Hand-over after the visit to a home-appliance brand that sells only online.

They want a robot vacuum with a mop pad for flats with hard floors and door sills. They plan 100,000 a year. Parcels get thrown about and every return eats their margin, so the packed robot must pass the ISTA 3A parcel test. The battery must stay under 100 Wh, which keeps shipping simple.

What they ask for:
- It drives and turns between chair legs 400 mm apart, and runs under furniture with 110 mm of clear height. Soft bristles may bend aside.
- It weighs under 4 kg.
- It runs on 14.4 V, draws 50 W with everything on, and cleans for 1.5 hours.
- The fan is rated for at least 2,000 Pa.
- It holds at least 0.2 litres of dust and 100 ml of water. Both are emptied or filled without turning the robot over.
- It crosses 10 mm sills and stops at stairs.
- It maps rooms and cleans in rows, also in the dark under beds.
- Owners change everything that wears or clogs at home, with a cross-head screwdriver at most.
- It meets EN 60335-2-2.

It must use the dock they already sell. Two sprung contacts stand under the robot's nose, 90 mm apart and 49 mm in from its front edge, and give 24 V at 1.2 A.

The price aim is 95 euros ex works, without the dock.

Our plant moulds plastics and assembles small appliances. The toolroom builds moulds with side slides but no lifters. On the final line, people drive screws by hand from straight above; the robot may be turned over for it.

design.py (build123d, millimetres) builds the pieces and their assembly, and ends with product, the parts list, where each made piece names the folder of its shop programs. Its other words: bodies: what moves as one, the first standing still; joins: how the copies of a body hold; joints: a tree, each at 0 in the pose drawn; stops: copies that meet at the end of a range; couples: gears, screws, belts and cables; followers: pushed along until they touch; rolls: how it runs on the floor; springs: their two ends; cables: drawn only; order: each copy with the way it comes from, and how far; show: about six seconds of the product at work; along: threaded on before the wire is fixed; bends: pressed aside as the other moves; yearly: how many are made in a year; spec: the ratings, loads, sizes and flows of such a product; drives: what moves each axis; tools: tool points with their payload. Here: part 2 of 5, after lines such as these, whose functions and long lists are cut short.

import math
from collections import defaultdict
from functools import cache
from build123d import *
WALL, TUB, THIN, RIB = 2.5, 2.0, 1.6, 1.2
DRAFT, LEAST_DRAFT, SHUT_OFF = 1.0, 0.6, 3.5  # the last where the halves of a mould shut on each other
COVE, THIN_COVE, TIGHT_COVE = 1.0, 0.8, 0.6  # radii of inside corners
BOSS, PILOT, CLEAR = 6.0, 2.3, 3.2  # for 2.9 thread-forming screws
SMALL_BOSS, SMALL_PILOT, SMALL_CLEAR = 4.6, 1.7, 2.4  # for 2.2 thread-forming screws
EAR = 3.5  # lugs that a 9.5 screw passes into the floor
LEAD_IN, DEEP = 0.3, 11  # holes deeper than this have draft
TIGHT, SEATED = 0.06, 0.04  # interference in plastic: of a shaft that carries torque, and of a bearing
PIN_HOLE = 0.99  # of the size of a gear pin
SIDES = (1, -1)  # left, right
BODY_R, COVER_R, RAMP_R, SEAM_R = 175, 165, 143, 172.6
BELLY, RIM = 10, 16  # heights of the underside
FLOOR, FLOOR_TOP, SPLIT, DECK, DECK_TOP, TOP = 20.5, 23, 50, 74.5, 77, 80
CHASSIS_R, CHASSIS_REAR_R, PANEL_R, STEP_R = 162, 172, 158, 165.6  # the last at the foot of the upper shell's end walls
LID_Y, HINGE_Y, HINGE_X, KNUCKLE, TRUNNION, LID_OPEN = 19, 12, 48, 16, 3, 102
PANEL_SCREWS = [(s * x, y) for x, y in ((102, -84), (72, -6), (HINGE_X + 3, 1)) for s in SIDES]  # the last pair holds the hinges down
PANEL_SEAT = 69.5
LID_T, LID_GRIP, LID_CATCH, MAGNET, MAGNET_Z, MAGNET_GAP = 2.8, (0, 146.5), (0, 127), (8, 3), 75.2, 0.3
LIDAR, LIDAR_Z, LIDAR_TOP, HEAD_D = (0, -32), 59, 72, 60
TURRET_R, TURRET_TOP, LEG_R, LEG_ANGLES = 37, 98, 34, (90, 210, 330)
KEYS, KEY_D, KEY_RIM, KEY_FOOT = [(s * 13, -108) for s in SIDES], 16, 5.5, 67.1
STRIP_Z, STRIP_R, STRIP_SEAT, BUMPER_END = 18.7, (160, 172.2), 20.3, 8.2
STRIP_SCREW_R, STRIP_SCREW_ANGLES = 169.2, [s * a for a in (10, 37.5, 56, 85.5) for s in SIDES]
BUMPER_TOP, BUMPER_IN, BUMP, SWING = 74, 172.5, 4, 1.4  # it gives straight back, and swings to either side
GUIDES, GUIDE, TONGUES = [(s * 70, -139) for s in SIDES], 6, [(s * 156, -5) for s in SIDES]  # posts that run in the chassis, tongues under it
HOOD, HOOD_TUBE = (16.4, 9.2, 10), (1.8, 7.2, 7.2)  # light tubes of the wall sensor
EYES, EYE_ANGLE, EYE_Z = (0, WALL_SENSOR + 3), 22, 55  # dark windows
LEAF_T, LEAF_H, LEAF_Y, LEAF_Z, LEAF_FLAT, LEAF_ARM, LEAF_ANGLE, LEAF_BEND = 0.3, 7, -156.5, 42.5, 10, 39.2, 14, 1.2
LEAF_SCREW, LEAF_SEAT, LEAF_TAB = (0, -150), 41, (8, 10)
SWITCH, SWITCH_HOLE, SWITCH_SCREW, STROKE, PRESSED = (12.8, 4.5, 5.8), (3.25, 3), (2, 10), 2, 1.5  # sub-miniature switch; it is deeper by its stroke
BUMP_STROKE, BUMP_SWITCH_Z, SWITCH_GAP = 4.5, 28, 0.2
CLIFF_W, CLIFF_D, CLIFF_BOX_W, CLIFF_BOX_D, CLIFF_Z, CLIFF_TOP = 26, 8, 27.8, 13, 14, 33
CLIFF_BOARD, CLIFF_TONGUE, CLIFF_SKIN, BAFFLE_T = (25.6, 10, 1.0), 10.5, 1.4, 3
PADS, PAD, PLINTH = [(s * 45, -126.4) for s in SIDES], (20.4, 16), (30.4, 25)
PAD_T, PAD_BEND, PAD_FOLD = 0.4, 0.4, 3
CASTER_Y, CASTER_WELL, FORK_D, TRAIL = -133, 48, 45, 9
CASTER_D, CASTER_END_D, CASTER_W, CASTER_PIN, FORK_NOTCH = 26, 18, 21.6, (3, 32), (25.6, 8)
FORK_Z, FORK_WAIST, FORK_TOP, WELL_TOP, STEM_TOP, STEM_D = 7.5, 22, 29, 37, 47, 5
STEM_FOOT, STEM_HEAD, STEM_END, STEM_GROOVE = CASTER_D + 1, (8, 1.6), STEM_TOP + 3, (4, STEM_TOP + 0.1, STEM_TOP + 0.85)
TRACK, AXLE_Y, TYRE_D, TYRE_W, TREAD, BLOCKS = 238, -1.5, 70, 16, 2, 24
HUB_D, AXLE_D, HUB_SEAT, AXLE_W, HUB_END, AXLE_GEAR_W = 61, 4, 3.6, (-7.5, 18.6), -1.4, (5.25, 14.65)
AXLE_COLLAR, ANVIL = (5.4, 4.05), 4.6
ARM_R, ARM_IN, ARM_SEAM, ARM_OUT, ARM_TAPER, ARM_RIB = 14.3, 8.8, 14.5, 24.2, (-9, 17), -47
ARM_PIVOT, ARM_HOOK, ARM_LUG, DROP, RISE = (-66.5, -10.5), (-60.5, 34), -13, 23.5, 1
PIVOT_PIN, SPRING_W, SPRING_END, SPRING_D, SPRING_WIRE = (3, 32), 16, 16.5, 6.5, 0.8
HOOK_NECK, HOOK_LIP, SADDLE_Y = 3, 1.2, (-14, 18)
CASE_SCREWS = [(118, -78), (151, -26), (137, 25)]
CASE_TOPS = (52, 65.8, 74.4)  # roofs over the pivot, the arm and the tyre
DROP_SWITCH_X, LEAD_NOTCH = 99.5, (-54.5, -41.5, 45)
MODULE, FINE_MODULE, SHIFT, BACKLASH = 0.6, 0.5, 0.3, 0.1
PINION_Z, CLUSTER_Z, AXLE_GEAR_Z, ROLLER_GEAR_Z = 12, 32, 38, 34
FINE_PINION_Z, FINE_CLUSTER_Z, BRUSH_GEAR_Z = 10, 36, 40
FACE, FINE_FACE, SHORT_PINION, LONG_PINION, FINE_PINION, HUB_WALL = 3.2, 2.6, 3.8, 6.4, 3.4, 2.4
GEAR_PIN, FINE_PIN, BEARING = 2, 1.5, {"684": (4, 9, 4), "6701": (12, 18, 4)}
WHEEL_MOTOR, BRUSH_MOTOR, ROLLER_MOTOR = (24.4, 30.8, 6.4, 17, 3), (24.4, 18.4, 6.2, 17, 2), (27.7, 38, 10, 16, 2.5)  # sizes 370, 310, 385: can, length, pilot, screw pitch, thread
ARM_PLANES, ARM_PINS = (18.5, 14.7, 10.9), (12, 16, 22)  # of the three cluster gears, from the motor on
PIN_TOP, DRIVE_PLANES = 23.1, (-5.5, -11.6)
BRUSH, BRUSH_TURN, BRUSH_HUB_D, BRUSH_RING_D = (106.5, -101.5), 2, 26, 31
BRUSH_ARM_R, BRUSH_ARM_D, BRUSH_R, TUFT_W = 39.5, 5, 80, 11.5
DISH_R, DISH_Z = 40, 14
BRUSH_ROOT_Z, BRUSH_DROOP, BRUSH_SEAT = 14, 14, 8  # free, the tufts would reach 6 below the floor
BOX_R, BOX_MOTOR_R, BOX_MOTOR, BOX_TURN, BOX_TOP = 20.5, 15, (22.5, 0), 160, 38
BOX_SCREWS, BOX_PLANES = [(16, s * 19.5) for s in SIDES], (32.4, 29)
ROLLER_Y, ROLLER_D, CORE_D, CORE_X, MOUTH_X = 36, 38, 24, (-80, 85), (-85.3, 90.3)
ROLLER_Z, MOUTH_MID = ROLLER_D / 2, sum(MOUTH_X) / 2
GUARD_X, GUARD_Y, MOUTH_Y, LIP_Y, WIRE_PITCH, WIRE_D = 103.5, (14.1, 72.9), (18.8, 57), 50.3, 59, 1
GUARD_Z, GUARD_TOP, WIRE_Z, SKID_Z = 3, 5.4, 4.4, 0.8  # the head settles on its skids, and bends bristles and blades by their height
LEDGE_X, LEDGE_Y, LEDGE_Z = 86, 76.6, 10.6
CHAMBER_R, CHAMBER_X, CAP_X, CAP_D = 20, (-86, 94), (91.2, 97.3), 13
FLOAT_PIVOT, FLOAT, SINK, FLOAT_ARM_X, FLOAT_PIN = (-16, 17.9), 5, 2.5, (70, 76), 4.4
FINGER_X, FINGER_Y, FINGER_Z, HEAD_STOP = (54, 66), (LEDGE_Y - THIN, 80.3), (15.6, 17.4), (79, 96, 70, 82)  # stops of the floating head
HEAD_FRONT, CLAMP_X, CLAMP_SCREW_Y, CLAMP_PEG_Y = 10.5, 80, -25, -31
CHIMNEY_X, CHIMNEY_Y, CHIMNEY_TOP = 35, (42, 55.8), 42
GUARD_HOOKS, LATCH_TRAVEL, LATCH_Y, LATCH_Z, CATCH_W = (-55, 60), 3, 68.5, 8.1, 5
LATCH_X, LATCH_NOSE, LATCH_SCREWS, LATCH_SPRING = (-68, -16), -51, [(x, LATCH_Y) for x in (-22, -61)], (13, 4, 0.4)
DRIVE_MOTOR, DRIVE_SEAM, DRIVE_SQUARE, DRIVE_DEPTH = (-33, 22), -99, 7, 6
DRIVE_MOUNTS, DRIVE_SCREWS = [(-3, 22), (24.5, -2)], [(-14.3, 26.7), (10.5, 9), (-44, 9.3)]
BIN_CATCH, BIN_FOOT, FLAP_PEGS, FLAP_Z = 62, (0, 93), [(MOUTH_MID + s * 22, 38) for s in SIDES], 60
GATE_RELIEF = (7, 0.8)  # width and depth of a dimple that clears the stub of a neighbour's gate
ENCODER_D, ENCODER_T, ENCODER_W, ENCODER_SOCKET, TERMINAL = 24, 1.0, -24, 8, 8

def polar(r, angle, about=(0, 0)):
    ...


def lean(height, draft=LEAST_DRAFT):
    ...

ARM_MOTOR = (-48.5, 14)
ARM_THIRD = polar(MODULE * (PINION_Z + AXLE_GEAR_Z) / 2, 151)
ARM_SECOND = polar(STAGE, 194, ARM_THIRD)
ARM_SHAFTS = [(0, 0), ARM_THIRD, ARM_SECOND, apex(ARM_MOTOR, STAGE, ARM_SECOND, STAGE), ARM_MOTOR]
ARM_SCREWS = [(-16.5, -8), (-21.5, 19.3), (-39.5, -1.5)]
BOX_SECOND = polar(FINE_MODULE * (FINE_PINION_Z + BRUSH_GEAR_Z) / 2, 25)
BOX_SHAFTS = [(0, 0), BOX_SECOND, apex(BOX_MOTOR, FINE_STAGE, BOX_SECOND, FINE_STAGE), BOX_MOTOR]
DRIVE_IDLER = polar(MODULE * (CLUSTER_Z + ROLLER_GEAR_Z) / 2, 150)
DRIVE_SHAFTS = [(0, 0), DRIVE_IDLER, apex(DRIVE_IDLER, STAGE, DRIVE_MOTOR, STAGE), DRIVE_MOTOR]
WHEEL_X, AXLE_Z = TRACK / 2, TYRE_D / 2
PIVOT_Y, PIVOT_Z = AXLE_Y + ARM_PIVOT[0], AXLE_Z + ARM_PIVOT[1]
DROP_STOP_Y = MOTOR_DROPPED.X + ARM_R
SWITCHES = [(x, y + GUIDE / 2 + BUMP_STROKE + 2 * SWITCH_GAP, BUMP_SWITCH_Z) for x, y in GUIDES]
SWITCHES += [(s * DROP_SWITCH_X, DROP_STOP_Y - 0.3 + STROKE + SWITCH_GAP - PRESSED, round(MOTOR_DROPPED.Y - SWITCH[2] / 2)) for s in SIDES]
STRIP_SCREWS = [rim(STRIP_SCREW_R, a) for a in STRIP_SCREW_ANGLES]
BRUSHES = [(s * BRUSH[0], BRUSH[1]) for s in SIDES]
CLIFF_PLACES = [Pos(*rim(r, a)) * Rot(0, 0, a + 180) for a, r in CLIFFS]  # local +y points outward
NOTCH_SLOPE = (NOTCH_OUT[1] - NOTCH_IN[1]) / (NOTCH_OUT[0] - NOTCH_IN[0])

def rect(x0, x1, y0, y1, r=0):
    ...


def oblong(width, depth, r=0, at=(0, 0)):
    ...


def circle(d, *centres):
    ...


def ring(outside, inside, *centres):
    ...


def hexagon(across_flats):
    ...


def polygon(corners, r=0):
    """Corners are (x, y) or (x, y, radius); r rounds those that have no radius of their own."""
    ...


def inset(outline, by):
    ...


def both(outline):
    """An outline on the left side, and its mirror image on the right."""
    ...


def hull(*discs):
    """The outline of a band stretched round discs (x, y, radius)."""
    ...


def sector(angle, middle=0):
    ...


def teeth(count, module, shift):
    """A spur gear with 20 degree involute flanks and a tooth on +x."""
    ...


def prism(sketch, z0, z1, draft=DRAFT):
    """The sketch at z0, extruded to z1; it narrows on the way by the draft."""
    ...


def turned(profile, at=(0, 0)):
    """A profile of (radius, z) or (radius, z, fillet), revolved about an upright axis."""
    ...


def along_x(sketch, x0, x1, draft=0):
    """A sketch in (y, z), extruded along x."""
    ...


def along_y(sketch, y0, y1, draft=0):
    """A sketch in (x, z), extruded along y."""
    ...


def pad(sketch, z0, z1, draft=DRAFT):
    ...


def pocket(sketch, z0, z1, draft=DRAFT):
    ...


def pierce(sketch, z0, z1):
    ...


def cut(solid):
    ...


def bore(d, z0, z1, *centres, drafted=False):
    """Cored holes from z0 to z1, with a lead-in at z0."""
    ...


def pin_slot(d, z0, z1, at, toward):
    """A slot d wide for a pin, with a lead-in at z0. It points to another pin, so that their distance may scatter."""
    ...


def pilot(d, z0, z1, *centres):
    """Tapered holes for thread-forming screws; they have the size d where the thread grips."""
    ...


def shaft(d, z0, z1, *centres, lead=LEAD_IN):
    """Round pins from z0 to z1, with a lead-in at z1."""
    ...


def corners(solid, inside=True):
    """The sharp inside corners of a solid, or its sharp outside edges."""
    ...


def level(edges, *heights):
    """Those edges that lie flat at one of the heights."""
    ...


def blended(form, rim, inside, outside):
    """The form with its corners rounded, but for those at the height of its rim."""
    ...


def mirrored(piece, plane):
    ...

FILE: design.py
def make_top_panel():
    outline = circle(2 * PANEL_R) & rect(-170, 170, -170, LID_Y - 1)
    under = TOP - WALL
    with BuildPart() as panel:
        pad(outline, DECK_TOP, TOP, 0)
        fillet(panel.edges().group_by(Axis.Z)[-1], 0.6)
        pierce(inset(outline, THIN), DECK_TOP, under)
        pad(both(rect(45, 45 + RIB, -148, 6) + rect(110, 110 + RIB, -108, 8)), under, DECK_TOP, 0)
        add(turned([(TURRET_R, DECK_TOP), (TURRET_R + 2.2, DECK_TOP), (TURRET_R + 2.2, under), (TURRET_R + 4, under), (TURRET_R + 4, TOP), (TURRET_R + 1.8, TOP + 3, 0.6), (TURRET_R, TOP + 3)], LIDAR))
        pocket(circle(2 * TURRET_R + 0.8, LIDAR), DECK_TOP, TOP + 4)
        pierce(circle(KEY_D + 0.6, *KEYS), DECK_TOP, TOP)
        pierce(hull(*((*k, KEY_D / 2 + KEY_RIM + 0.2) for k in KEYS)), DECK_TOP, DECK_TOP + 1)
        pad(circle(BOSS, *PANEL_SCREWS), under, PANEL_SEAT)
        pilot(PILOT, PANEL_SEAT, under + 0.3, *PANEL_SCREWS)
        with Locations(*((s * HINGE_X, HINGE_Y) for s in SIDES)):
            pad(oblong(KNUCKLE + 12, 6.5), under, DECK_TOP, 0)
            pierce(oblong(KNUCKLE + 8.4, TRUNNION + 0.3), DECK_TOP, DECK_TOP + TRUNNION / 2 + 0.1)
            pierce(rect(-KNUCKLE / 2 - 0.3, KNUCKLE / 2 + 0.3, -4.8, 10), DECK_TOP, TOP)
    return panel.part


def make_lid():
    """Open, it leans on the turret, and bears the 16 N push at its edge that tips the robot."""
    outline = circle(2 * PANEL_R) & rect(-170, 170, LID_Y, 170)
    under, r = TOP - LID_T, TOP - DECK_TOP
    with BuildPart() as lid:
        pad(outline, DECK_TOP, TOP, 0)
        fillet(lid.edges().group_by(Axis.Z)[-1], 0.6)
        pierce(inset(outline, THIN), DECK_TOP, under)
        pad(both(rect(106, 106 + RIB, LID_Y + 1, 116)), under, DECK_TOP, 0)
        pad(circle(MAGNET[0] + 2.8, LID_CATCH), under, MAGNET_Z + MAGNET_GAP)
        pierce(circle(MAGNET[0] + 0.1, LID_CATCH), MAGNET_Z, MAGNET_Z + MAGNET_GAP + MAGNET[1])
        pierce(Pos(0, 1.5) * oblong(17, 12, 5.5, LID_GRIP), DECK_TOP, TOP)  # a fingertip hooks in here
        pocket(circle(GATE_RELIEF[0], (0, BIN_CATCH)), under, under + GATE_RELIEF[1], 45)  # clears the gate of the bin's cover
        for s in SIDES:
            x = s * HINGE_X
            add(along_x(circle(2 * r, (HINGE_Y, DECK_TOP)) + rect(HINGE_Y, LID_Y + 1, DECK_TOP, TOP), x - KNUCKLE / 2, x + KNUCKLE / 2))
            add(along_x(circle(TRUNNION, (HINGE_Y, DECK_TOP)), x - KNUCKLE / 2 - 4, x + KNUCKLE / 2 + 4))
    return lid.part


def make_turret_cage():
    eave, legs = TURRET_TOP - 6, [polar(LEG_R, a) for a in LEG_ANGLES]
    with BuildPart() as cage:
        add(turned([(0, TURRET_TOP), (TURRET_R - 0.15, TURRET_TOP, 3), (TURRET_R, eave), (TURRET_R - 1.8, eave), (TURRET_R - 1.9, TURRET_TOP - WALL, 1.2), (0, TURRET_TOP - WALL)]))
        with Locations(*(Rot(0, 0, a) * Pos(LEG_R, 0) for a in LEG_ANGLES)):
            pad(oblong(5.2, 6, 2.4), TURRET_TOP - WALL + 0.2, DECK_TOP, LEAST_DRAFT)
        pilot(SMALL_PILOT, DECK_TOP, DECK_TOP + 9, *legs)
    return cage.part


def make_keypad():
    """Two keys of translucent silicone, which carry the light of the status lamps up."""
    keys = [(x, 0) for x, _ in KEYS]
    with BuildPart() as keypad:
        pad(hull(*((*k, KEY_D / 2 + KEY_RIM) for k in keys)), DECK_TOP, DECK_TOP + 1, 0)
        with Locations(*keys):
            add(turned([(0, KEY_FOOT), (2, KEY_FOOT), (3, DECK_TOP), (KEY_D / 2, DECK_TOP), (KEY_D / 2, TOP + 0.3, 0.8), (0, TOP + 0.3)]))
    return keypad.part


# ---------------------------------------------------------------- bumper and sensors


def front_half(short=0):
    """The bumper's ends slant like the notches, so that they swing past them."""
    edge = [(190, -190)] + [(x, BUMPER_END + NOTCH_SLOPE * (x - BODY_R) - short) for x in (190, 140)]
    return polygon(edge + [(-x, y) for x, y in reversed(edge)])


def bumper_wall():
    lose = lean(BUMPER_TOP - STRIP_Z)
    return turned([(BUMPER_IN, STRIP_Z), (BODY_R, STRIP_Z), (BODY_R - lose, BUMPER_TOP), (BUMPER_IN + lose - 0.1, BUMPER_TOP)])


def make_bumper():
    seat = STRIP_SEAT + THIN
    with BuildPart() as bumper:
        add(bumper_wall())
        add(prism(front_half(), STRIP_Z, TOP, LEAST_DRAFT), mode=Mode.INTERSECT)
        with Locations(*(Rot(0, 0, a) * Pos(0, -STRIP_SCREW_R) for a in STRIP_SCREW_ANGLES)):
            pad(circle(SMALL_BOSS) + rect(-1, 1, -4.6, 0), seat, seat + 7)
        pilot(SMALL_PILOT, seat, seat + 8, *STRIP_SCREWS)
        for angle in EYES:
            pocket(sector(EYE_ANGLE, angle) - circle(300), BUMPER_TOP + 1, EYE_Z)
    return bumper.part


def make_bumper_window():
    with BuildPart() as window:
        add(turned([(BUMPER_IN + 0.1, EYE_Z), (BODY_R - 0.4, EYE_Z), (BODY_R - 0.6, BUMPER_TOP), (BUMPER_IN + 0.3, BUMPER_TOP)]))
        add(prism(sector(EYE_ANGLE - 0.3), EYE_Z, BUMPER_TOP, LEAST_DRAFT), mode=Mode.INTERSECT)
    return window.part


def make_bumper_cap():
    """Welded on the bumper; its lip locates it. At full stroke it bears on the top panel, so that a high knock doesn't twist the strip."""
    outside, inside = BODY_R - lean(BUMPER_TOP - STRIP_Z), PANEL_R + BUMP + 0.1
    lip, foot = BUMPER_IN + 0.25, BUMPER_TOP - 1.5
    with BuildPart() as cap:
        add(turned([(outside, BUMPER_TOP), (outside - 0.1, TOP, 4), (inside, TOP, 0.6), (inside, TOP - WALL), (lip - 1.3, TOP - WALL, 1.5), (lip - 1.1, foot), (lip - 0.1, foot), (lip, BUMPER_TOP)]))
        add(prism(front_half(0.6), foot, TOP), mode=Mode.INTERSECT)
    return cap.part


def make_bumper_strip():
    """Thin where it slides under the chassis. Its flange meets the chassis at full stroke, and takes the knock from any side.

    The leaf spring holds both posts at the front of their slots. A knock off the nose, or on a flank,
    swings the bumper about the far post, and the near one trips its switch after 1 of its 4 mm.
    """
    inner, outer, top, flange, crest = *STRIP_R, STRIP_Z + THIN, CHASSIS_R + BUMP, STRIP_SEAT + THIN
    with BuildPart() as strip:
        add(turned([(inner, STRIP_Z), (outer - 2.2, STRIP_Z), (outer - 1.7, RIM + 1, 0.4), (outer - 0.1, RIM + 1, 0.4), (outer, top), (outer, crest), (flange + 0.05, crest), (flange, top), (inner, top)]))
        add(prism(front_half(), RIM, crest, 0), mode=Mode.INTERSECT)
        pocket(circle(4.7, *STRIP_SCREWS), RIM, STRIP_SEAT)
        pierce(circle(SMALL_CLEAR, *STRIP_SCREWS), RIM, FLOOR + 3)
        # reliefs for what stands in its way when it is pushed in
        reliefs = circle(2 * BOX_R + 0.6, *BRUSHES) + circle(CASTER_WELL + 17, (0, CASTER_Y)) + [place * rect(-18.4, 18.4, -5, CLIFF_BOX_D + 0.4, 5.5) for place in CLIFF_PLACES]
        for face in (STRIP_Z, crest):
            pocket(reliefs, face, top)
        for x, y in GUIDES:
            pad(hull((x, y, 5), (x * 1.04, y * 1.04, 7)), STRIP_Z, top, 0)
        for x, y in TONGUES:
            pad(hull((x, y, 4), (x * 1.05, y, 4)), STRIP_Z, top, 0)
        pad(circle(GUIDE, *GUIDES), top, BUMP_SWITCH_Z + 5, LEAST_DRAFT)
        pocket(circle(GUIDE - 3.2, *GUIDES), STRIP_Z, FLOOR_TOP + 4, LEAST_DRAFT)
    return strip.part


def strip_section(corners, radius, thickness):
    """The section of a bent strip, with square ends; its middle line runs through the corners."""
    points = [Vector(c) for c in corners]
    ways = [(b - a).normalized() for a, b in zip(points, points[1:])]
    left, right = [], []
    for point, before, after in zip(points, ways[:1] + ways, ways + ways[-1:]):
        mitre = (before + after).rotate(Axis.Z, 90) * (thickness / 2 / (1 + before.dot(after)))
        turn = before.cross(after).Z
        radii = (0, 0) if abs(turn) < 1e-6 else (radius, radius + thickness) if turn > 0 else (radius + thickness, radius)
        left.append(((point + mitre).X, (point + mitre).Y, radii[0]))
        right.append(((point - mitre).X, (point - mitre).Y, radii[1]))
    return polygon(left + right[::-1])


def make_leaf_spring():
    y, tip = -LEAF_T / 2, polar(LEAF_ARM, -LEAF_ANGLE, (LEAF_FLAT, -LEAF_T / 2))
    reach, seat = LEAF_SCREW[1] - LEAF_Y, LEAF_SEAT - LEAF_Z + LEAF_T / 2
    with BuildPart() as leaf:
        pad(strip_section([(-tip[0], tip[1]), (-LEAF_FLAT, y), (LEAF_FLAT, y), tip], LEAF_BEND, LEAF_T), 0, LEAF_H, 0)
        add(along_x(strip_section([(y, 1), (y, seat), (LEAF_TAB[1], seat)], LEAF_BEND, LEAF_T), -LEAF_TAB[0] / 2, LEAF_TAB[0] / 2))
        pierce(circle(SMALL_CLEAR, (0, reach)), seat - 1, 0)
    return leaf.part


def make_cliff_window():
    half, box, ledge = CLIFF_W / 2, CLIFF_BOX_W / 2, CLIFF_TOP - CLIFF_BOARD[2]
    with BuildPart() as window:
        pad(rect(-half, half, 0.3, CLIFF_D, 1.6), FLOOR_TOP, CLIFF_Z)
        pad(rect(-box, box, 0.3, CLIFF_BOX_D, 1.6), FLOOR_TOP, CLIFF_TOP, LEAST_DRAFT)
        pad(rect(-box - 1.2, box + 1.2, 2.0, 3.7), FLOOR_TOP, ledge, LEAST_DRAFT)
        pierce(oblong(CLIFF_BOARD[0] + 0.3, CLIFF_BOARD[1] + 0.2, 0.5, (0, (CLIFF_BOX_D + 0.3) / 2)), CLIFF_TOP, ledge)
        room = prism(rect(1.1 - half, half - 1.1, 1.7, CLIFF_BOX_D - 1.6, 1.2), ledge, CLIFF_Z + CLIFF_SKIN)
        room -= prism(rect(-box, box, CLIFF_D - 1.4, CLIFF_BOX_D), CLIFF_Z, FLOOR_TOP + CLIFF_SKIN)
        cut(blended(room, ledge, CLIFF_SKIN, CLIFF_SKIN / 2))
        pierce(rect(-0.6, 0.6, 1.4, CLIFF_D - 1.2), CLIFF_Z, CLIFF_Z + 0.6)
    return window.part


def make_cliff_baffle():
    """Keeps the diode's light from the phototransistor."""
    foot, step, top = CLIFF_Z + CLIFF_SKIN, FLOOR_TOP + CLIFF_SKIN, CLIFF_TOP - CLIFF_BOARD[2]
    with BuildPart() as baffle:
        pad(polygon([(1.9, foot), (CLIFF_D - 1.2, foot), (CLIFF_D - 1.2, step), (CLIFF_BOX_D - 1.6, step), (CLIFF_BOX_D - 1.6, top), (1.7, top)], 0.5), 0, BAFFLE_T, 0)
    return baffle.part


def make_sensor_hood():
    """Two black tubes on the wall sensor: the phototransistor can't see where the diode lights the window."""
    near, far, high = HOOD_TUBE
    with BuildPart() as hood:
        pad(oblong(*HOOD[:2], 0.8), 0, HOOD[2], LEAST_DRAFT)
        pocket(both(rect(near, far, -high / 2, high / 2, 0.4)), 0, HOOD[2])
        pocket(oblong(1.6, high - 0.6), HOOD[2], RIB)
    return hood.part


def make_sensor_board():
    with BuildPart() as board:
        pad(oblong(*CLIFF_BOARD[:2], 1), 0, CLIFF_BOARD[2], 0)
    return board.part


def charging_pad(folded):
    """The contact plate, with its two flanges folded over inside the plinth, or still upright."""
    x, z, over = PAD[0] / 2 - PAD_T / 2, -PAD_T / 2, THIN + PAD_T / 2
    saved = (2 - math.pi / 2) * (PAD_BEND + PAD_T / 2)
    tab = [(x, z), (x, over), (x - PAD_FOLD, over)] if folded else [(x, z), (x, over + PAD_FOLD - saved)]
    with BuildPart() as plate:  # square corners where the flanges turn up
        add(along_y(strip_section([(-u, v) for u, v in reversed(tab)] + tab, PAD_BEND, PAD_T), -PAD[1] / 2, PAD[1] / 2))
    return plate.part


def make_charging_pad():
    return charging_pad(folded=True)

# ---------------------------------------------------------------- gears


def cluster_gear(wheel, pinion, module, face, pinion_face, pin):
    """A wheel above z = 0, with its pinion below. The hub is wider than the boss that it runs against, so that its gate lies free."""
    root = module * (wheel - 2.5 - 2 * SHIFT)
    with BuildPart() as gear:
        pad(teeth(wheel, module, -SHIFT), 0, face, 0)
        pad(teeth(pinion, module, SHIFT), 0, -pinion_face, 0)
        pocket(ring(root - 3, pin + 2 * HUB_WALL), face, face / 2)
        bore(pin + 0.15, face, -pinion_face)
    return gear.part


def make_first_gear():
    return cluster_gear(CLUSTER_Z, PINION_Z, MODULE, FACE, SHORT_PINION, GEAR_PIN)


def make_second_gear():
    return cluster_gear(CLUSTER_Z, PINION_Z, MODULE, FACE, SHORT_PINION, GEAR_PIN)


def make_long_gear():
    return cluster_gear(CLUSTER_Z, PINION_Z, MODULE, FACE, LONG_PINION, GEAR_PIN)


def make_fine_gear():
    return cluster_gear(FINE_CLUSTER_Z, FINE_PINION_Z, FINE_MODULE, FINE_FACE, FINE_PINION, FINE_PIN)


def pinion(count, module, face, shaft_d):
    with BuildPart() as gear:
        pad(teeth(count, module, SHIFT), 0, face, 0)
        bore(shaft_d - TIGHT, 0, face)
    return gear.part


def make_pinion():
    return pinion(PINION_Z, MODULE, FACE + 0.2, 2)


def make_fine_pinion():
    return pinion(FINE_PINION_Z, FINE_MODULE, FINE_FACE + 0.4, 2)


def web_gear(count, module, shift, z0, z1, hub):
    """A toothed rim on a central web."""
    third = (z1 - z0 - 2) / 2
    recess = ring(module * (count - 2.5 + 2 * shift) - 3.2, hub)
    pad(teeth(count, module, shift), z0, z1, 0)
    pocket(recess, z0, z0 + third)
    pocket(recess, z1, z1 - third)


def make_axle_gear():
    with BuildPart() as gear:
        web_gear(AXLE_GEAR_Z, MODULE, -SHIFT, 4.7, 10.4, 7.6)
        pad(circle(7.4), 10.4, 14)
        pad(circle(5.6), *AXLE_GEAR_W, 0)
        pierce(circle(AXLE_COLLAR[0] + 0.3), 0, AXLE_GEAR_W[0])
        bore(AXLE_D - TIGHT / 2, *AXLE_GEAR_W)  # glass-filled, it bears half the stretch; the knurl carries the torque
    return gear.part


def make_idler_gear():
    with BuildPart() as gear:
        web_gear(CLUSTER_Z, MODULE, -SHIFT, 0, 5.6, GEAR_PIN + 2 * HUB_WALL)
        pad(circle(4.6), 5.6, 5.9, 0)
        bore(GEAR_PIN + 0.15, 5.9, 0)
    return gear.part


def drive_square(play=0):
    return oblong(DRIVE_SQUARE + play, DRIVE_SQUARE + play, 0.8)


def make_roller_gear():
    """Its hub runs in the bearing, and takes the roller's square; z = 0 is the outside of the gearbox wall."""
    journal, _, width = BEARING["6701"]
    with BuildPart() as gear:
        web_gear(ROLLER_GEAR_Z, MODULE, SHIFT, -11.6, -6.3, journal + 1.2)
        pad(circle(journal + 1.2), -6.3, -width, 0)
        shaft(journal + SEATED, -6, 0)
        shaft(4, -11.6, -15.6)
        pocket(drive_square(0.15), 0, -9.8, LEAST_DRAFT)
        pocket(drive_square(0.15 + 2 * LEAD_IN), 0, -LEAD_IN, 45)
    return gear.part


def make_brush_gear():
    """The output gear of a side brush, with its journals and hexagon stub."""
    under = FLOOR_TOP + THIN + 0.4
    with BuildPart() as gear:
        pad(teeth(BRUSH_GEAR_Z, FINE_MODULE, -SHIFT), under, BOX_PLANES[1] - 0.4, 0)
        pocket(ring(15.4, 4.4), BOX_PLANES[1] - 0.4, under + 1.8)
        shaft(3, under + 2, BOX_TOP + 1)
        pad(circle(4.4), under + 2, BOX_TOP - 0.6)
        pad(circle(8), under, 16, LEAST_DRAFT)
        pad(hexagon(6), 16, BRUSH_SEAT + THIN, LEAST_DRAFT)
        pilot(PILOT, BRUSH_SEAT + THIN, under)
    return gear.part


# ---------------------------------------------------------------- drive wheels


def make_tyre():
    outside, root, half = TYRE_D / 2, TYRE_D / 2 - TREAD, TYRE_W / 2
    pitch = 360 / BLOCKS
    with BuildSketch() as tread:
        Circle(root)
        with PolarLocations(0, BLOCKS, start_angle=-90):
            add(polygon([polar(root - 1, -0.37 * pitch), polar(outside + 1, -0.22 * pitch), polar(outside + 1, 0.22 * pitch), polar(root - 1, 0.37 * pitch)]))
        Circle(outside, mode=Mode.INTERSECT)
    with BuildPart() as tyre:
        pad(circle(2 * root + 1.6), -1, 1, 0)
        pad(tread.sketch, 1, half, 0)
        pad(Rot(0, 0, pitch / 2) * tread.sketch, -1, -half, 0)
        cut(hub_rim(solid=True))
        pierce(circle(HUB_D - 2), -half, half)
    return tyre.part


def hub_rim(solid=False):
    """The rim of a wheel hub; the tyre is keyed on its ridge."""
    r, half = HUB_D / 2, TYRE_W / 2
    outside = [(r - 0.1, -half), (r, -1), (r + 1, -1), (r + 1, 1), (r, 1), (r - 0.1, half)]
    return turned(outside + ([(0, half), (0, -half)] if solid else [(r - 1.6, half), (r - 1.9, -half)]))


def make_wheel_hub():
    face = -TYRE_W / 2
    with BuildPart() as hub:
        add(hub_rim())
        add(turned([(0, face - 0.9), (8, face - 0.9), (9, face - 0.5), (HUB_D / 2 - 1.5, face), (HUB_D / 2 - 1.5, face + 1.8), (0, face + 1.3)]))
        pad(circle(9), face + 1, HUB_END)
        fillet(corners(hub.part).filter_by_position(Axis.Z, face, HUB_END), THIN_COVE)
        with PolarLocations(0, 8):
            pad(rect(4, HUB_D / 2 - 1.5, -RIB / 2, RIB / 2), face + 1, face + 4.5, 0)
        bore(HUB_SEAT - TIGHT, HUB_END, AXLE_W[0] - 0.2)
    return hub.part


def axle_profile():
    r, seat, (inner, outer) = (AXLE_D + 0.005) / 2, HUB_SEAT / 2, AXLE_W  # k5 in the bearings
    collar = [(r, AXLE_COLLAR[1]), (AXLE_COLLAR[0] / 2, AXLE_COLLAR[1]), (AXLE_COLLAR[0] / 2, AXLE_GEAR_W[0]), (r, AXLE_GEAR_W[0])]
    return [(0, inner), (seat - LEAD_IN, inner), (seat, inner + LEAD_IN), (seat, HUB_END), (r, HUB_END + LEAD_IN), *collar, (r, outer - LEAD_IN), (r - LEAD_IN, outer), (0, outer)]


def make_axle():
    """Knurled where the hub and the gear are pressed on, the gear up to a collar; the hub's end is thinner, so that its knurl passes the bearing."""
    with BuildPart() as axle:
        add(turned(axle_profile()))
    return axle.part


def arm_outline(wall=0):
    gears = [(*at, ARM_R - 2 - wall) for at in ARM_SHAFTS[1:4]]
    return hull((0, 0, ARM_R - wall), (*ARM_MOTOR, ARM_R - wall), *gears, *((*at, 4.1 - wall) for at in ARM_SCREWS))


def make_left_arm():
    floor, can = ARM_IN + THIN, WHEEL_MOTOR[0]
    mount = [polar(WHEEL_MOTOR[3] / 2, a, ARM_MOTOR) for a in (90, 270)]
    tail = ARM_IN - WHEEL_MOTOR[1]
    with BuildPart() as arm:
        # dust cap, inside the rim of the hub: a plate that the body is rounded into, trimmed to a disc
        body = prism(arm_outline(), ARM_IN, ARM_SEAM, LEAST_DRAFT)
        add(body)
        pad(circle(3 * HUB_D), ARM_IN, ARM_IN - THIN, 0)
        fillet(corners(arm.part), TIGHT_COVE)
        add(prism(circle(HUB_D - 4.6), ARM_IN - THIN, ARM_SEAM, 0) + body, mode=Mode.INTERSECT)
        pad(hull((*ARM_PIVOT, 3.8), (*ARM_MOTOR, ARM_R - 0.1)), ARM_IN, floor, 0)
        add(blended(prism(hull((0, 0, ARM_R - 0.2), (*ARM_THIRD, 6.6)), ARM_IN - 1, 2.6), ARM_IN - 1, THIN_COVE, THIN_COVE + THIN))
        pad(circle(12.4), 2.6, -1)
        fillet(level(corners(arm.part), ARM_IN - THIN, 2.6), THIN_COVE)
        # sleeve round the motor, and the braced tube for the pivot pin
        pad(circle(2 * ARM_R - 0.1, ARM_MOTOR), ARM_IN, tail, LEAST_DRAFT)
        pad(hull((*ARM_PIVOT, 3.7), (*ARM_MOTOR, 10)), ARM_IN, ARM_LUG, LEAST_DRAFT)
        hollow = hull((*polar(6, 54, ARM_PIVOT), 2.4), (*ARM_MOTOR, 7.8)) - circle(2 * ARM_R - 0.3, ARM_MOTOR)
        cut(blended(prism(hollow, ARM_LUG, ARM_IN - 0.2, LEAST_DRAFT), ARM_LUG, THIN_COVE, THIN_COVE))
        cut(blended(prism(circle(can + 0.9, ARM_MOTOR), tail, ARM_IN, LEAST_DRAFT), tail, THIN_COVE, THIN_COVE))
        for end in (ARM_LUG, floor):
            bore(PIVOT_PIN[0] + 0.1, end, (ARM_LUG + floor) / 2, ARM_PIVOT)
        # gear room, bearing seat, and bosses for pins and screws
        for outline, mouth, bottom in ((arm_outline(THIN), ARM_SEAM, floor), (hull((0, 0, ARM_R - 1.8), (*ARM_THIRD, 5)), floor + 1, 4.3)):
            cut(blended(prism(outline, mouth, bottom), mouth, THIN_COVE, THIN_COVE))
        bore(BEARING["684"][1] - SEATED, 4.3, 0)
        pierce(circle(6.6), -2, 1)
        pad(circle(4.8, ARM_SHAFTS[3]), floor, ARM_PLANES[0] - SHORT_PINION - 0.2)
        pad(circle(4.8, ARM_SHAFTS[2]), floor, ARM_PLANES[1] - SHORT_PINION - 0.2, 0)
        pad(circle(4.8, ARM_THIRD), 2.7, 0)
        pad(circle(4.8, ARM_SECOND), ARM_IN - 1, 5.5)
        for at, length in zip(ARM_SHAFTS[3:0:-1], ARM_PINS):
            pierce(circle(GEAR_PIN * PIN_HOLE, at), PIN_TOP - length, ARM_OUT)
        pad(circle(SMALL_BOSS + 0.6, *ARM_SCREWS), floor, ARM_SEAM)
        pilot(SMALL_PILOT, ARM_SEAM, 0, *ARM_SCREWS)
        pad(circle(7, *mount), floor, ARM_IN + TUB, 0)
        pierce(circle(WHEEL_MOTOR[2] + 0.1, ARM_MOTOR) + circle(WHEEL_MOTOR[4] + 0.3, *mount), ARM_IN, ARM_IN + TUB)
    return arm.part


def lid_profile(wall=0):
    """Seen from below, the lid tapers toward the axle and is bevelled at the nose, to pass the cliff sensor."""
    top, (knee, tail) = ARM_OUT - wall, ARM_TAPER
    corners = [(-70, 0), (-70, top - 9 - wall * 0.1), (-52.3 + wall * 0.25, top), (knee - wall * 0.15, top), (ARM_R, tail - wall * 1.05), (ARM_R + 2, tail - 0.6 - wall * 1.05), (ARM_R + 2, 0)]
    return along_y(polygon(corners), -40, 50)


def make_left_arm_lid():
    (u, v), seat = ARM_HOOK, ARM_SEAM + 2
    with BuildPart() as lid:
        add(prism(arm_outline(), ARM_SEAM, ARM_OUT + 1) & lid_profile())
        cut(blended(prism(arm_outline(THIN), ARM_SEAM, ARM_OUT) & lid_profile(THIN), ARM_SEAM, THIN_COVE, THIN_COVE))
        # tower with a neck for the hook of the spring; it widens only below the coils
        neck, lip = u + HOOK_NECK, u - HOOK_LIP
        tower = [(lip, v + 2.6, 0.6), (neck, v + 2.6, 1), (neck, v - 3.8, 1), (u + 10, v - 7), (neck, v - 9.6), (lip, v - 17), (lip, v - 1.8), (u, v - 0.6, 0.3), (u, v + 0.6, 0.3), (lip, v + 0.9)]
        pad(polygon(tower) - arm_outline(1), ARM_SEAM, ARM_SEAM + HOOK_NECK, 0)
        pad(rect(ARM_RIB - 0.7, ARM_RIB + 0.7, -4.6, 0) - arm_outline(0.8), ARM_SEAM, ARM_OUT - 1, LEAST_DRAFT)
        add(prism(circle(12.4), ARM_OUT, ARM_SEAM + 0.2) & lid_profile(0.8))
        bore(BEARING["684"][1] - SEATED, ARM_SEAM + 0.2, ARM_SEAM + 0.2 + BEARING["684"][2])
        pierce(circle(6.6), ARM_SEAM, AXLE_W[1] + 0.4)
        pierce(circle(ANVIL), ARM_SEAM, ARM_OUT)  # an anvil backs the axle through here while the wheel is pressed on
        for at, plane in zip(ARM_SHAFTS[3:0:-1], ARM_PLANES):
            pad(circle(4.8, at), ARM_OUT - 1, plane + FACE + 0.2)
        # the pin next to the axle locates the lid; the other two stand in slots that point to it
        bore(GEAR_PIN + 0.02, ARM_PLANES[2] + FACE + 0.2, ARM_OUT - 1, ARM_THIRD, drafted=True)
        for at, plane in zip(ARM_SHAFTS[3:1:-1], ARM_PLANES):
            pin_slot(GEAR_PIN + 0.04, plane + FACE + 0.2, ARM_OUT - 1, at, ARM_THIRD)
        pad(circle(7.2, *ARM_SCREWS), ARM_OUT - 1, ARM_SEAM)
        pocket(circle(4.8, *ARM_SCREWS), ARM_OUT, seat)
        pierce(circle(SMALL_CLEAR, *ARM_SCREWS), ARM_SEAM, seat)
    return lid.part


def case_form(wall):
    """The outside of a wheel case, or with a wall the room in it: hoods over the pivot, the arm with its motor, and the tyre."""
    foot, (low, middle, high) = FLOOR_TOP - wall, (top - wall for top in CASE_TOPS)
    grow = TUB + 0.1 - wall * 1.0
    lug = polygon([(101.8, PIVOT_Y - 4.6), (133.2, PIVOT_Y - 4.6), (134.2, PIVOT_Y - 2.6), (134.2, -55), (101.8, -55)])
    arm = polygon([(88, -65.2), (138.3, -65.2), (145.6, -51.4), (145.6, 17.6), (120, 17.6), (120, DROP_STOP_Y + 0.15), (88, DROP_STOP_Y + 0.15)])
    tyre = polygon([(108.2, -39.7), (128.4, -39.7), (128.4, 38.2), (108.2, 38.2)])
    hoods = [blended(prism(inset(outline, -grow), foot, top, LEAST_DRAFT), foot, COVE, COVE + TUB - wall) for outline, top in ((lug, low), (arm, middle), (tyre, high))]
    form = (hoods[0] + hoods[1:]).solid()
    return form if wall else form.fillet(COVE, corners(form))


def case_notches():
    """For the wheel-drop switch and the motor's lead."""
    top, (front, back, high) = SWITCHES[2][2] + SWITCH[2] + 0.6, LEAD_NOTCH
    switch = prism(rect(DROP_SWITCH_X - 6.7, DROP_SWITCH_X + 8, DROP_STOP_Y - 2, DROP_STOP_Y + 3.5), top, FLOOR_TOP, -SHUT_OFF)
    switch &= prism(rect(0, DROP_SWITCH_X + 7.2, -60, 0), FLOOR_TOP, top, LEAST_DRAFT)  # this side lies in the wall of the tyre's hood
    return [switch, prism(rect(85, 89, front, back), high, FLOOR_TOP, -SHUT_OFF)]


def hook_window():
    """The core reaches up through the roof, and forms the lip over the spring's hook."""
    x, y = WHEEL_X + SPRING_W, AXLE_Y + SPRING_END
    return prism(rect(x - 1.5, x + 1.5, y - 0.1, y + HOOK_LIP + 0.2), AXLE_Z + ARM_HOOK[1] + 0.8, CASE_TOPS[1] - TUB - 0.5, -SHUT_OFF)


def make_left_wheel_case():
    roof, spring_x = CASE_TOPS[1], WHEEL_X + SPRING_W
    hook_y, hook_z = AXLE_Y + SPRING_END, AXLE_Z + ARM_HOOK[1]
    pin, lug = PIVOT_PIN[0], (WHEEL_X + ARM_LUG - 0.3, WHEEL_X + ARM_IN + THIN + 0.3)
    with BuildPart() as case:
        add(case_form(0))
        ears = [hull((*at, 3.8), (at[0] + dx, at[1] + dy, 3.8)) for at, (dx, dy) in zip(CASE_SCREWS, ((0, 4), (-4, 0), (-4, -7)))]
        pad(Sketch() + ears, FLOOR_TOP, FLOOR_TOP + EAR)
        cut(case_form(TUB))
        pierce(circle(CLEAR, *CASE_SCREWS), FLOOR_TOP, FLOOR_TOP + EAR)
        # forks that hold the pivot pin down on the chassis
        forks = rect(lug[0] - 4.6, lug[0], PIVOT_Y - 4.9, PIVOT_Y + 3) + rect(lug[1], lug[1] + 4.9, PIVOT_Y - 4.9, PIVOT_Y + 3)
        add(prism(forks, CASE_TOPS[0] - 1, FLOOR_TOP, LEAST_DRAFT) & case_form(TUB / 2))
        pierce(rect(lug[0] - 3.8, lug[1] + 4.4, PIVOT_Y - pin / 2 - 0.05, PIVOT_Y + pin / 2 + 0.05), FLOOR_TOP, FLOOR_TOP + pin + 0.05)
        # saddle that the arm rises against: a wall under that of the tyre's hood, tied to the rear one
        pad(rect(WHEEL_X + ARM_IN + 0.6, spring_x - 3.6, *SADDLE_Y), roof - 1, AXLE_Z + ARM_R - 2, LEAST_DRAFT)
        risen = Pos(PIVOT_Y, PIVOT_Z) * Rot(0, 0, RISE) * Pos(-ARM_PIVOT[0], -ARM_PIVOT[1]) * arm_outline()
        cut(along_x(risen, WHEEL_X + ARM_IN, WHEEL_X + ARM_SEAM))
        # trough and hook for the spring
        pierce(polygon([(spring_x - 3.5, -64.4), (spring_x + 2.6, -64.4), (spring_x + 3.5, -62), (spring_x + 3.5, hook_y - 5), (spring_x - 3.5, hook_y - 5)]), roof - 3, roof + 1)
        pad(rect(spring_x - HOOK_NECK / 2, spring_x + HOOK_NECK / 2, hook_y - 3.4, hook_y), roof - 0.5, hook_z + 2.8, LEAST_DRAFT)
        pad(rect(spring_x - 1.3, spring_x + 1.3, hook_y - 1, hook_y + HOOK_LIP), hook_z + 0.8, hook_z + 2.8, 0)
        cut(hook_window())
        cut(case_notches())
    return case.part


def make_right_arm():
    return mirrored(make_left_arm(), Plane.XY)


def make_right_arm_lid():
    return mirrored(make_left_arm_lid(), Plane.XY)


def make_right_wheel_case():
    return mirrored(make_left_wheel_case(), Plane.YZ)


def make_encoder_board():
    with BuildPart() as board:
        pad(ring(ENCODER_D, 7), 0, ENCODER_T, 0)
    return board.part


# ---------------------------------------------------------------- caster


def fork_cone(wall):
    with BuildPart() as cone:
        with BuildSketch(Plane.XY.offset(FORK_Z + wall)):
            with Locations((0, 5)):
                Ellipse(17.5 - wall * 0.7, 15.5 - wall * 0.7)
        with BuildSketch(Plane.XY.offset(FORK_WAIST - 3)):
            Circle(FORK_D / 2 - 0.05 - wall * 1.2)
        loft()
    return cone.part


def roller_slot(grow):
    half, front = CASTER_W / 2 + 0.3 + grow, TRAIL - CASTER_D / 2 - 0.7 - grow
    return polygon([(-half, 30), (-half, front + 2.6, 1), (0, front - 0.9, 20), (half, front + 2.6, 1), (half, 30)])


def make_caster_fork():
    r, roof, (pin, length) = FORK_D / 2, STEM_FOOT, CASTER_PIN
    with BuildPart() as fork:
        add(fork_cone(0))
        add(turned([(0, FORK_WAIST - 3), (r - 0.05, FORK_WAIST - 3), (r, FORK_WAIST), (r - 0.12, FORK_TOP), (0, FORK_TOP)]))
        # three skid ribs lead it up a threshold
        for x in (-8.5, 0, 8.5):
            nose = -math.sqrt((r - 0.6) ** 2 - (abs(x) + 1.2) ** 2)
            toe = -9.5 if x else -11.5
            add(along_x(polygon([(nose, FORK_WAIST - 2.5), (nose, FORK_WAIST - 4.8), (toe, FORK_Z - 0.3), (-6, FORK_Z - 0.3), (-6, FORK_Z + 1), (nose + 2, FORK_WAIST - 2.5)]), x - 1.2, x + 1.2))
        room = fork_cone(1.8) + prism(circle(FORK_D - 4.1), FORK_TOP + 1, FORK_WAIST - 3, LEAST_DRAFT)
        hood = prism(roller_slot(1.9), FORK_Z, FORK_TOP + 2, LEAST_DRAFT) + prism(oblong(length + 3.4, pin + 3.6, 1, (0, TRAIL)), FORK_Z, CASTER_D / 2 + pin + 0.5)
        cut(room - hood - prism(oblong(*(size + 3.2 for size in FORK_NOTCH), 1, (0, TRAIL)), FORK_Z, CASTER_D / 2))
        pocket(roller_slot(0.2), FORK_Z - 1, FORK_WAIST, LEAST_DRAFT)
        cut(blended(prism(roller_slot(0.04) & circle(FORK_D - 3.4, (0, -0.4)), FORK_WAIST, roof, LEAST_DRAFT), FORK_WAIST, TIGHT_COVE, TIGHT_COVE))
        pad(circle(STEM_D + 4.4), FORK_TOP, WELL_TOP - 1)
        fillet(level(corners(fork.part), FORK_TOP), COVE)
        bore(STEM_D - TIGHT, roof, WELL_TOP)
        pierce(circle(STEM_D + 0.4), WELL_TOP - 3.5, WELL_TOP)
        # the pin snaps into two notches, which open in steps
        pocket(oblong(*FORK_NOTCH, 0, (0, TRAIL)), FORK_Z - 1, CASTER_D / 2 - 2.5)
        pocket(oblong(length - 1.5, pin + 1.4, 0, (0, TRAIL)), FORK_Z - 1, CASTER_D / 2 - pin)
        pocket(oblong(length + 0.6, pin - 0.3, 0, (0, TRAIL)), FORK_Z - 1, CASTER_D / 2)
        cut(along_x(circle(pin + 0.05, (TRAIL, CASTER_D / 2)), -length / 2 - 0.15, length / 2 + 0.15))
    return fork.part


def barrel(d, end_d, width):
    with BuildPart() as roller:
        with BuildSketch(Plane.XZ):
            with BuildLine():
                ThreePointArc((end_d / 2, -width / 2), (d / 2, 0), (end_d / 2, width / 2))
                Polyline((end_d / 2, width / 2), (0, width / 2), (0, -width / 2), (end_d / 2, -width / 2))
            make_face()
        revolve(axis=Axis.Z)
    return roller.part


def make_caster_roller():
    with BuildPart() as roller:
        add(barrel(CASTER_D, CASTER_END_D, CASTER_W))
        for s in SIDES:
            pocket(ring(CASTER_END_D - 1.6, 7.4), s * CASTER_W / 2, 1.4 * s)
            bore(CASTER_PIN[0] + 0.1, s * CASTER_W / 2, 0, drafted=True)
    return roller.part


def stem_profile():
    r, head, under = STEM_D / 2, STEM_HEAD[0] / 2, STEM_FOOT - STEM_HEAD[1]
    return [(0, under), (head - LEAD_IN, under), (head, under + LEAD_IN), (head, STEM_FOOT), (r, STEM_FOOT), (r, STEM_END - 0.4), (r - 0.4, STEM_END), (0, STEM_END)]


def make_caster_stem():
    """Knurled in the fork; the groove takes an E-clip."""
    with BuildPart() as stem:
        add(turned(stem_profile()))
        pierce(ring(STEM_D + 1, STEM_GROOVE[0]), *STEM_GROOVE[1:])
    return stem.part


# ---------------------------------------------------------------- side brushes


def box_outline(wall=0):
    return hull((0, 0, BOX_R - wall), (*BOX_MOTOR, BOX_MOTOR_R - wall))


def make_brush_case():
    floor = FLOOR_TOP + THIN
    with BuildPart() as case:
        pad(box_outline(), BOX_TOP, FLOOR_TOP, LEAST_DRAFT)
        pad(circle(SMALL_BOSS + 0.6, *BOX_SCREWS), BOX_TOP, FLOOR_TOP, LEAST_DRAFT)
        cut(blended(prism(box_outline(THIN - 0.2), BOX_TOP, floor, LEAST_DRAFT), BOX_TOP, THIN_COVE, THIN_COVE))
        # the ring shuts hair out, the sleeve is the output's bearing
        pad(ring(BRUSH_RING_D - 0.4, BRUSH_HUB_D + 0.8), FLOOR_TOP, DISH_Z - 0.5, LEAST_DRAFT)
        pad(circle(11.4), FLOOR_TOP, 17)
        fillet(level(corners(case.part), FLOOR_TOP), THIN_COVE)
        pad(circle(11), floor, floor + 0.3, 0)
        pocket(circle(8.2), floor + 0.3, 17, LEAST_DRAFT)
        pad(circle(4, BOX_SHAFTS[2]), floor, BOX_PLANES[0] - FINE_PINION - 0.2)
        pad(circle(4, BOX_SECOND), floor, BOX_PLANES[1] - FINE_PINION - 0.2, 0)
        pierce(circle(FINE_PIN * PIN_HOLE, *BOX_SHAFTS[1:3]), FLOOR_TOP + 0.7, BOX_TOP)
        pilot(SMALL_PILOT, BOX_TOP, BOX_TOP - 5.8, *BOX_SCREWS)
        pilot(SMALL_PILOT, FLOOR_TOP, FLOOR_TOP + 7.8, *BOX_SCREWS)
    return case.part


def make_brush_case_lid():
    top = BOX_TOP + THIN
    mount = [polar(BRUSH_MOTOR[3] / 2, a, BOX_MOTOR) for a in (100, 280)]
    with BuildPart() as lid:
        pad(box_outline() + circle(SMALL_BOSS + 0.6, *BOX_SCREWS), BOX_TOP, top, 0)
        pad(box_outline(THIN - 0.1) - box_outline(THIN + 1), BOX_TOP, BOX_TOP - 1.2, 0)
        pad(circle(6), top, top + 1.2, 0)
        pad(circle(5.6), BOX_TOP, BOX_TOP - 0.4, 0)
        bore(3.15, BOX_TOP - 0.4, top)
        for at, plane in zip(BOX_SHAFTS[2:0:-1], BOX_PLANES):
            pad(circle(3.7, at), BOX_TOP, plane + FINE_FACE + 0.2)
            pierce(circle(FINE_PIN + 0.05, at), plane, BOX_TOP + 0.2)
        pierce(circle(BRUSH_MOTOR[2] + 0.1, BOX_MOTOR) + circle(BRUSH_MOTOR[4] + 0.3, *mount) + circle(SMALL_CLEAR, *BOX_SCREWS), BOX_TOP - 0.01, top)
    return lid.part


def brush_arm_place(k):
    """Along one of the three arms: +z points outward and down."""
    return Rot(0, 0, 120 * k) * Pos(0, 0, BRUSH_ROOT_Z) * Rot(90 + BRUSH_DROOP, 0, 0)


def tuft(sections):
    """Nylon bristles that fan out from the arm. Sections are (length from the brush's axis, lift, slope)."""
    with BuildPart() as bristles:
        for along, lift, slope in sections:
            spread = max(along - BRUSH_ARM_R - 1, 0) / (BRUSH_R - BRUSH_ARM_R)
            with BuildSketch(Plane.XY.offset(along).shift_origin((0, lift, along)).rotated((-slope, 0, 0))):
                RectangleRounded(3.4 + (TUFT_W - 3.4) * spread, 3 - 2 * spread, 1.2 - 0.8 * spread)
        loft(ruled=True)
        with Locations(*((x, 0, BRUSH_R + 2) for x in (-3, 0, 3))):
            cut(along_y(polygon([(-0.3, 0), (0, -9), (0.3, 0)]), -3, 10))
    return bristles.part


def free_tuft():
    """Straight, as the hub is moulded round it."""
    return tuft([(along, 0, 0) for along in (BRUSH_ARM_R - 8, BRUSH_ARM_R + 1, BRUSH_R + 1)])


def make_tuft():
    droop, sections = math.radians(BRUSH_DROOP), [(BRUSH_ARM_R - 8, 0, 0), (BRUSH_ARM_R + 1, 0, 0)]
    for along, height in ((48, 2.6), (56, 1.4), (65, 0.92), (BRUSH_R, 0.54)):  # of its middle, over the floor
        sections.append((along, (height - BRUSH_ROOT_Z + along * math.sin(droop)) / math.cos(droop), 0))
    return tuft(sections)


def make_brush_hub():
    r, crown, top = BRUSH_HUB_D / 2, 5, 16
    with BuildPart() as hub:
        add(turned([(0, crown), (r - 4, crown, 5), (r, crown + 3.2, 2), (r, top), (0, top)]))
        for k in range(3):
            add(brush_arm_place(k) * prism(oblong(BRUSH_ARM_D + 0.6, BRUSH_ARM_D - 0.2, 1.8), 8, BRUSH_ARM_R, 0.3))
            add(brush_arm_place(k) * along_y(polygon([(-5.4, 9), (5.4, 9), (2.4, 19), (-2.4, 19)]), -1.2, 1.2))
            cut(brush_arm_place(k) * free_tuft())
        pocket(ring(2 * r - 3.6, 10.4), top, crown + 3.6)
        pocket(hexagon(6.15), top, BRUSH_SEAT + THIN, LEAST_DRAFT)
        pierce(circle(12), top - 0.3, top)
        pocket(circle(7), crown, BRUSH_SEAT)
        pierce(circle(CLEAR), crown, top)
    return hub.part


# ---------------------------------------------------------------- main brush


def chamber_section(wall):
    """Across the roller: a barrel, with skirts down to the guard."""
    r, foot = CHAMBER_R + wall, GUARD_TOP if wall else 0
    side = [(r + lean(ROLLER_Z - foot, DRAFT) * (0.6 if wall else 1), foot), (r, ROLLER_Z)]
    skirt = polygon([(ROLLER_Y + y, z) for y, z in side] + [(ROLLER_Y - y, z) for y, z in reversed(side)])
    return skirt + (circle(2 * r, (ROLLER_Y, ROLLER_Z)) & rect(0, 80, ROLLER_Z, 60))


def chimney_outline(grow):
    return rect(MOUTH_MID - CHIMNEY_X - grow, MOUTH_MID + CHIMNEY_X + grow, CHIMNEY_Y[0] - grow, CHIMNEY_Y[1] + grow, 3 + grow)


def cap_section(grow):
    r = CAP_D / 2 + grow
    return circle(2 * r, (ROLLER_Y, ROLLER_Z)) + polygon([(ROLLER_Y - r, ROLLER_Z), (ROLLER_Y - r - 0.25, GUARD_TOP), (ROLLER_Y + r + 0.25, GUARD_TOP), (ROLLER_Y + r, ROLLER_Z)])


def cap_seat(grow):
    """The arch that the end cap lies in. Its open end leans."""
    return along_x(cap_section(grow), CHAMBER_X[1], GUARD_X) & prism(rect(0, GUARD_X - 1.1, 0, 80), GUARD_TOP, 50, SHUT_OFF)


def make_brush_housing():
    (left, right), (pivot_y, pivot_z) = CHAMBER_X, FLOAT_PIVOT
    ledge_top, front = LEDGE_Z + WALL, ROLLER_Y - CHAMBER_R - 1
    with BuildPart() as housing:
        add(along_x(chamber_section(THIN), left, right + 2.2) & prism(rect(left - 5, right + 2.1, 0, 80), GUARD_TOP, 50, LEAST_DRAFT))
        add(cap_seat(THIN))
        pad(chimney_outline(THIN + 0.15), ROLLER_Z + 1, CHIMNEY_TOP, LEAST_DRAFT)
        pad(rect(left, LEDGE_X, ROLLER_Y + CHAMBER_R + 1, LEDGE_Y), GUARD_TOP, ledge_top, LEAST_DRAFT)
        fillet(level(corners(housing.part), ledge_top), THIN_COVE)
        # arms to the pivots, stop fingers, and lugs for the gearbox
        for s in SIDES:
            arm = polygon([(pivot_y - 2.6, pivot_z - 3, 1.5), (front - 6, 14.2), (front, 14.2), (front, 17.6), (pivot_y - 2.6, pivot_z + 2.2, 1.5)])
            add(along_x(arm, s * FLOAT_ARM_X[0], s * FLOAT_ARM_X[1]) & prism(rect(s * FLOAT_ARM_X[0], s * FLOAT_ARM_X[1], -30, 30), pivot_z, 0, LEAST_DRAFT) + prism(rect(s * FLOAT_ARM_X[0], s * FLOAT_ARM_X[1], -30, 30), pivot_z, 30, LEAST_DRAFT))
            add(along_x(circle(FLOAT_PIN, FLOAT_PIVOT), s * (FLOAT_ARM_X[0] + 1), s * (CLAMP_X + 3)))
        pad(both(rect(*FINGER_X, FINGER_Y[0], LEDGE_Y - 0.1)), ledge_top, FINGER_Z[0], 0)
        pad(both(rect(*FINGER_X, *FINGER_Y)), *FINGER_Z, 0)
        for (u, v), foot in zip(DRIVE_MOUNTS, (ROLLER_Z + 19.5, ledge_top - 1)):
            pad(rect(left - 1, left + 7, ROLLER_Y + u - 2.4 - (u > 0) * 1.2, ROLLER_Y + u + 2.2), foot, ROLLER_Z + v + 2.4, LEAST_DRAFT)
        # the chamber, its outlet and the seats of the roller's ends
        cut(blended(along_x(chamber_section(0), left + 1, right + 1) & prism(rect(left + THIN, right + 0.1, 0, 80), 0, 50, LEAST_DRAFT), 0, THIN_COVE, THIN_COVE))
        cut(along_x(cap_section(0.1), right - 1, GUARD_X))  # open at its end: the roller is drawn off its square this way
        cut(along_x(cap_section(0.8), left - 1, left + 3))
        pocket(chimney_outline(0.1), ROLLER_Z, CHIMNEY_TOP, LEAST_DRAFT)
        cut(blended(prism(rect(left + THIN, LEDGE_X - THIN, ROLLER_Y + CHAMBER_R + 1.9, LEDGE_Y - THIN), GUARD_TOP, LEDGE_Z), GUARD_TOP, THIN_COVE, THIN_COVE))
        # guides and seats of the latch, windows for the guard's hooks
        y = LATCH_Y
        pad(rect(LATCH_NOSE + 4, 0, y - 6.2, y - 5) + rect(LATCH_X[1] + LATCH_SPRING[0], LATCH_X[1] + LATCH_SPRING[0] + THIN, y - 6, LEDGE_Y - 1), LEDGE_Z, GUARD_TOP + 0.8, LEAST_DRAFT)
        pad(rect(LATCH_X[1] + LATCH_TRAVEL + 1, 0, y + 2.4, y + 3.6) + rect(LATCH_X[1] + LATCH_TRAVEL + 1, 0, y - 3.6, y - 2.4), LEDGE_Z, GUARD_TOP + 0.8, LEAST_DRAFT)
        pad(circle(3.6, *LATCH_SCREWS), LEDGE_Z, LATCH_Z - 0.2, 0)
        pad(circle(SMALL_BOSS, *LATCH_SCREWS), ledge_top, ledge_top + 2.5, 0)
        pierce(circle(SMALL_PILOT, *LATCH_SCREWS), GUARD_TOP, ledge_top + 3)
        pierce(rect(LATCH_NOSE - 4.5, LATCH_NOSE + 2.4, y - CATCH_W / 2 - 0.5, y + CATCH_W / 2 + 0.5), LEDGE_Z - 1, ledge_top)
        for x in GUARD_HOOKS:
            cut(along_y(rect(x - 5.5, x + 5.5, 10.4, 13), front - 3, front + 2))
        for u, v in DRIVE_MOUNTS:
            cut(along_x(circle(SMALL_PILOT, (ROLLER_Y + u, ROLLER_Z + v)), left - 1, left + 5.8))
        cut(along_x(rect(0, 90, 0, 60), left - 5, left))
    return housing.part


def make_pivot_clamp():
    y, z = FLOAT_PIVOT
    with BuildPart() as clamp:
        pad(hull((0, CLAMP_PEG_Y, 3.2), (0, y + 2, 3.2)), FLOOR, FLOOR - 3, 0)
        pad(oblong(6.4, 8.6, 1, (0, y)), FLOOR, z - 4.4)
        pocket(oblong(8, FLOAT_PIN + 0.3, 0, (0, y)), FLOOR, z - FLOAT_PIN / 2 - 0.05, LEAST_DRAFT)
        pierce(circle(CLEAR, (0, CLAMP_SCREW_Y)), FLOOR, FLOOR - 3)
        shaft(2.4, FLOOR, FLOOR_TOP, (0, CLAMP_PEG_Y))
    return clamp.part


def drive_outline(wall=0):
    return hull((0, 0, 13.3 - wall), (*DRIVE_MOTOR, 13.9 - wall), *((*at, 12.3 - wall) for at in DRIVE_SHAFTS[1:3]))

def make_drive_case():
    """z = 0 is the face that lies on the housing."""
    seam, mount = DRIVE_SEAM - CHAMBER_X[0], [polar(ROLLER_MOTOR[3] / 2, a, DRIVE_MOTOR) for a in (20, 200)]
    _, seat, width = BEARING["6701"]
    with BuildPart() as case:
        pad(drive_outline(), 0, seam, LEAST_DRAFT)
        pad(circle(SMALL_BOSS + 0.8, *DRIVE_SCREWS), 0, seam, LEAST_DRAFT)
        pad(hull((*DRIVE_MOUNTS[0], 2.8), (-9, 10, 5)) + hull((*DRIVE_MOUNTS[1], 2.8), (8, 0, 6)), 0, -THIN, 0)
        cut(blended(prism(drive_outline(THIN - 0.1), seam, -THIN, LEAST_DRAFT), seam, THIN_COVE, THIN_COVE))
        pad(circle(seat + 3.2), -THIN, -width - 1)
        bore(seat - 2 * SEATED, 0, -width, drafted=True)  # the housing's wall shuts the bearing in
        pierce(circle(seat - 2.2), 0, -width - 1)
        pad(circle(4.8, DRIVE_IDLER), -THIN, -5.5)
        pad(circle(4.8, DRIVE_SHAFTS[2]), -THIN, DRIVE_PLANES[0] + FACE + 0.1, 0)
        pierce(circle(GEAR_PIN * PIN_HOLE, *DRIVE_SHAFTS[1:3]), 0, seam)
        pilot(SMALL_PILOT, seam, -2, *DRIVE_SCREWS)
        pierce(circle(ROLLER_MOTOR[2] + 0.1, DRIVE_MOTOR) + circle(ROLLER_MOTOR[4] + 0.3, *mount) + circle(SMALL_CLEAR, *DRIVE_MOUNTS), 0, -THIN)
    return case.part


def make_drive_lid():
    """z = 0 is its seam."""
    with BuildPart() as lid:
        pad(drive_outline() + circle(SMALL_BOSS + 0.6, *DRIVE_SCREWS), 0, -THIN, 0)
        pad(drive_outline(THIN) - drive_outline(THIN + 1), 0, 0.9, 0)
        pad(circle(7.4) + circle(4.8, *DRIVE_SHAFTS[1:3]), 0, 0.9, 0)
        pad(circle(7.4) + circle(4.8, DRIVE_IDLER), 0.9, 1.2, 0)
        pad(circle(7.4), -THIN, -3.2, 0)
        pad(circle(4.8, *DRIVE_SHAFTS[1:3]), -THIN, -2.4, 0)
        bore(4.15, 1.2, -4)
        bore(GEAR_PIN + 0.05, 1.2, -1.1, DRIVE_IDLER)
        pin_slot(GEAR_PIN + 0.04, 0.9, -1.1, DRIVE_SHAFTS[2], DRIVE_IDLER)
        pierce(circle(SMALL_CLEAR, *DRIVE_SCREWS), 0, -THIN)
    return lid.part


def wave(x, height):
    """The chevron that the rows follow along the roller."""
    return height * math.cos(2 * math.pi * (x - MOUTH_MID) / (CORE_X[1] - CORE_X[0]) * 0.85)
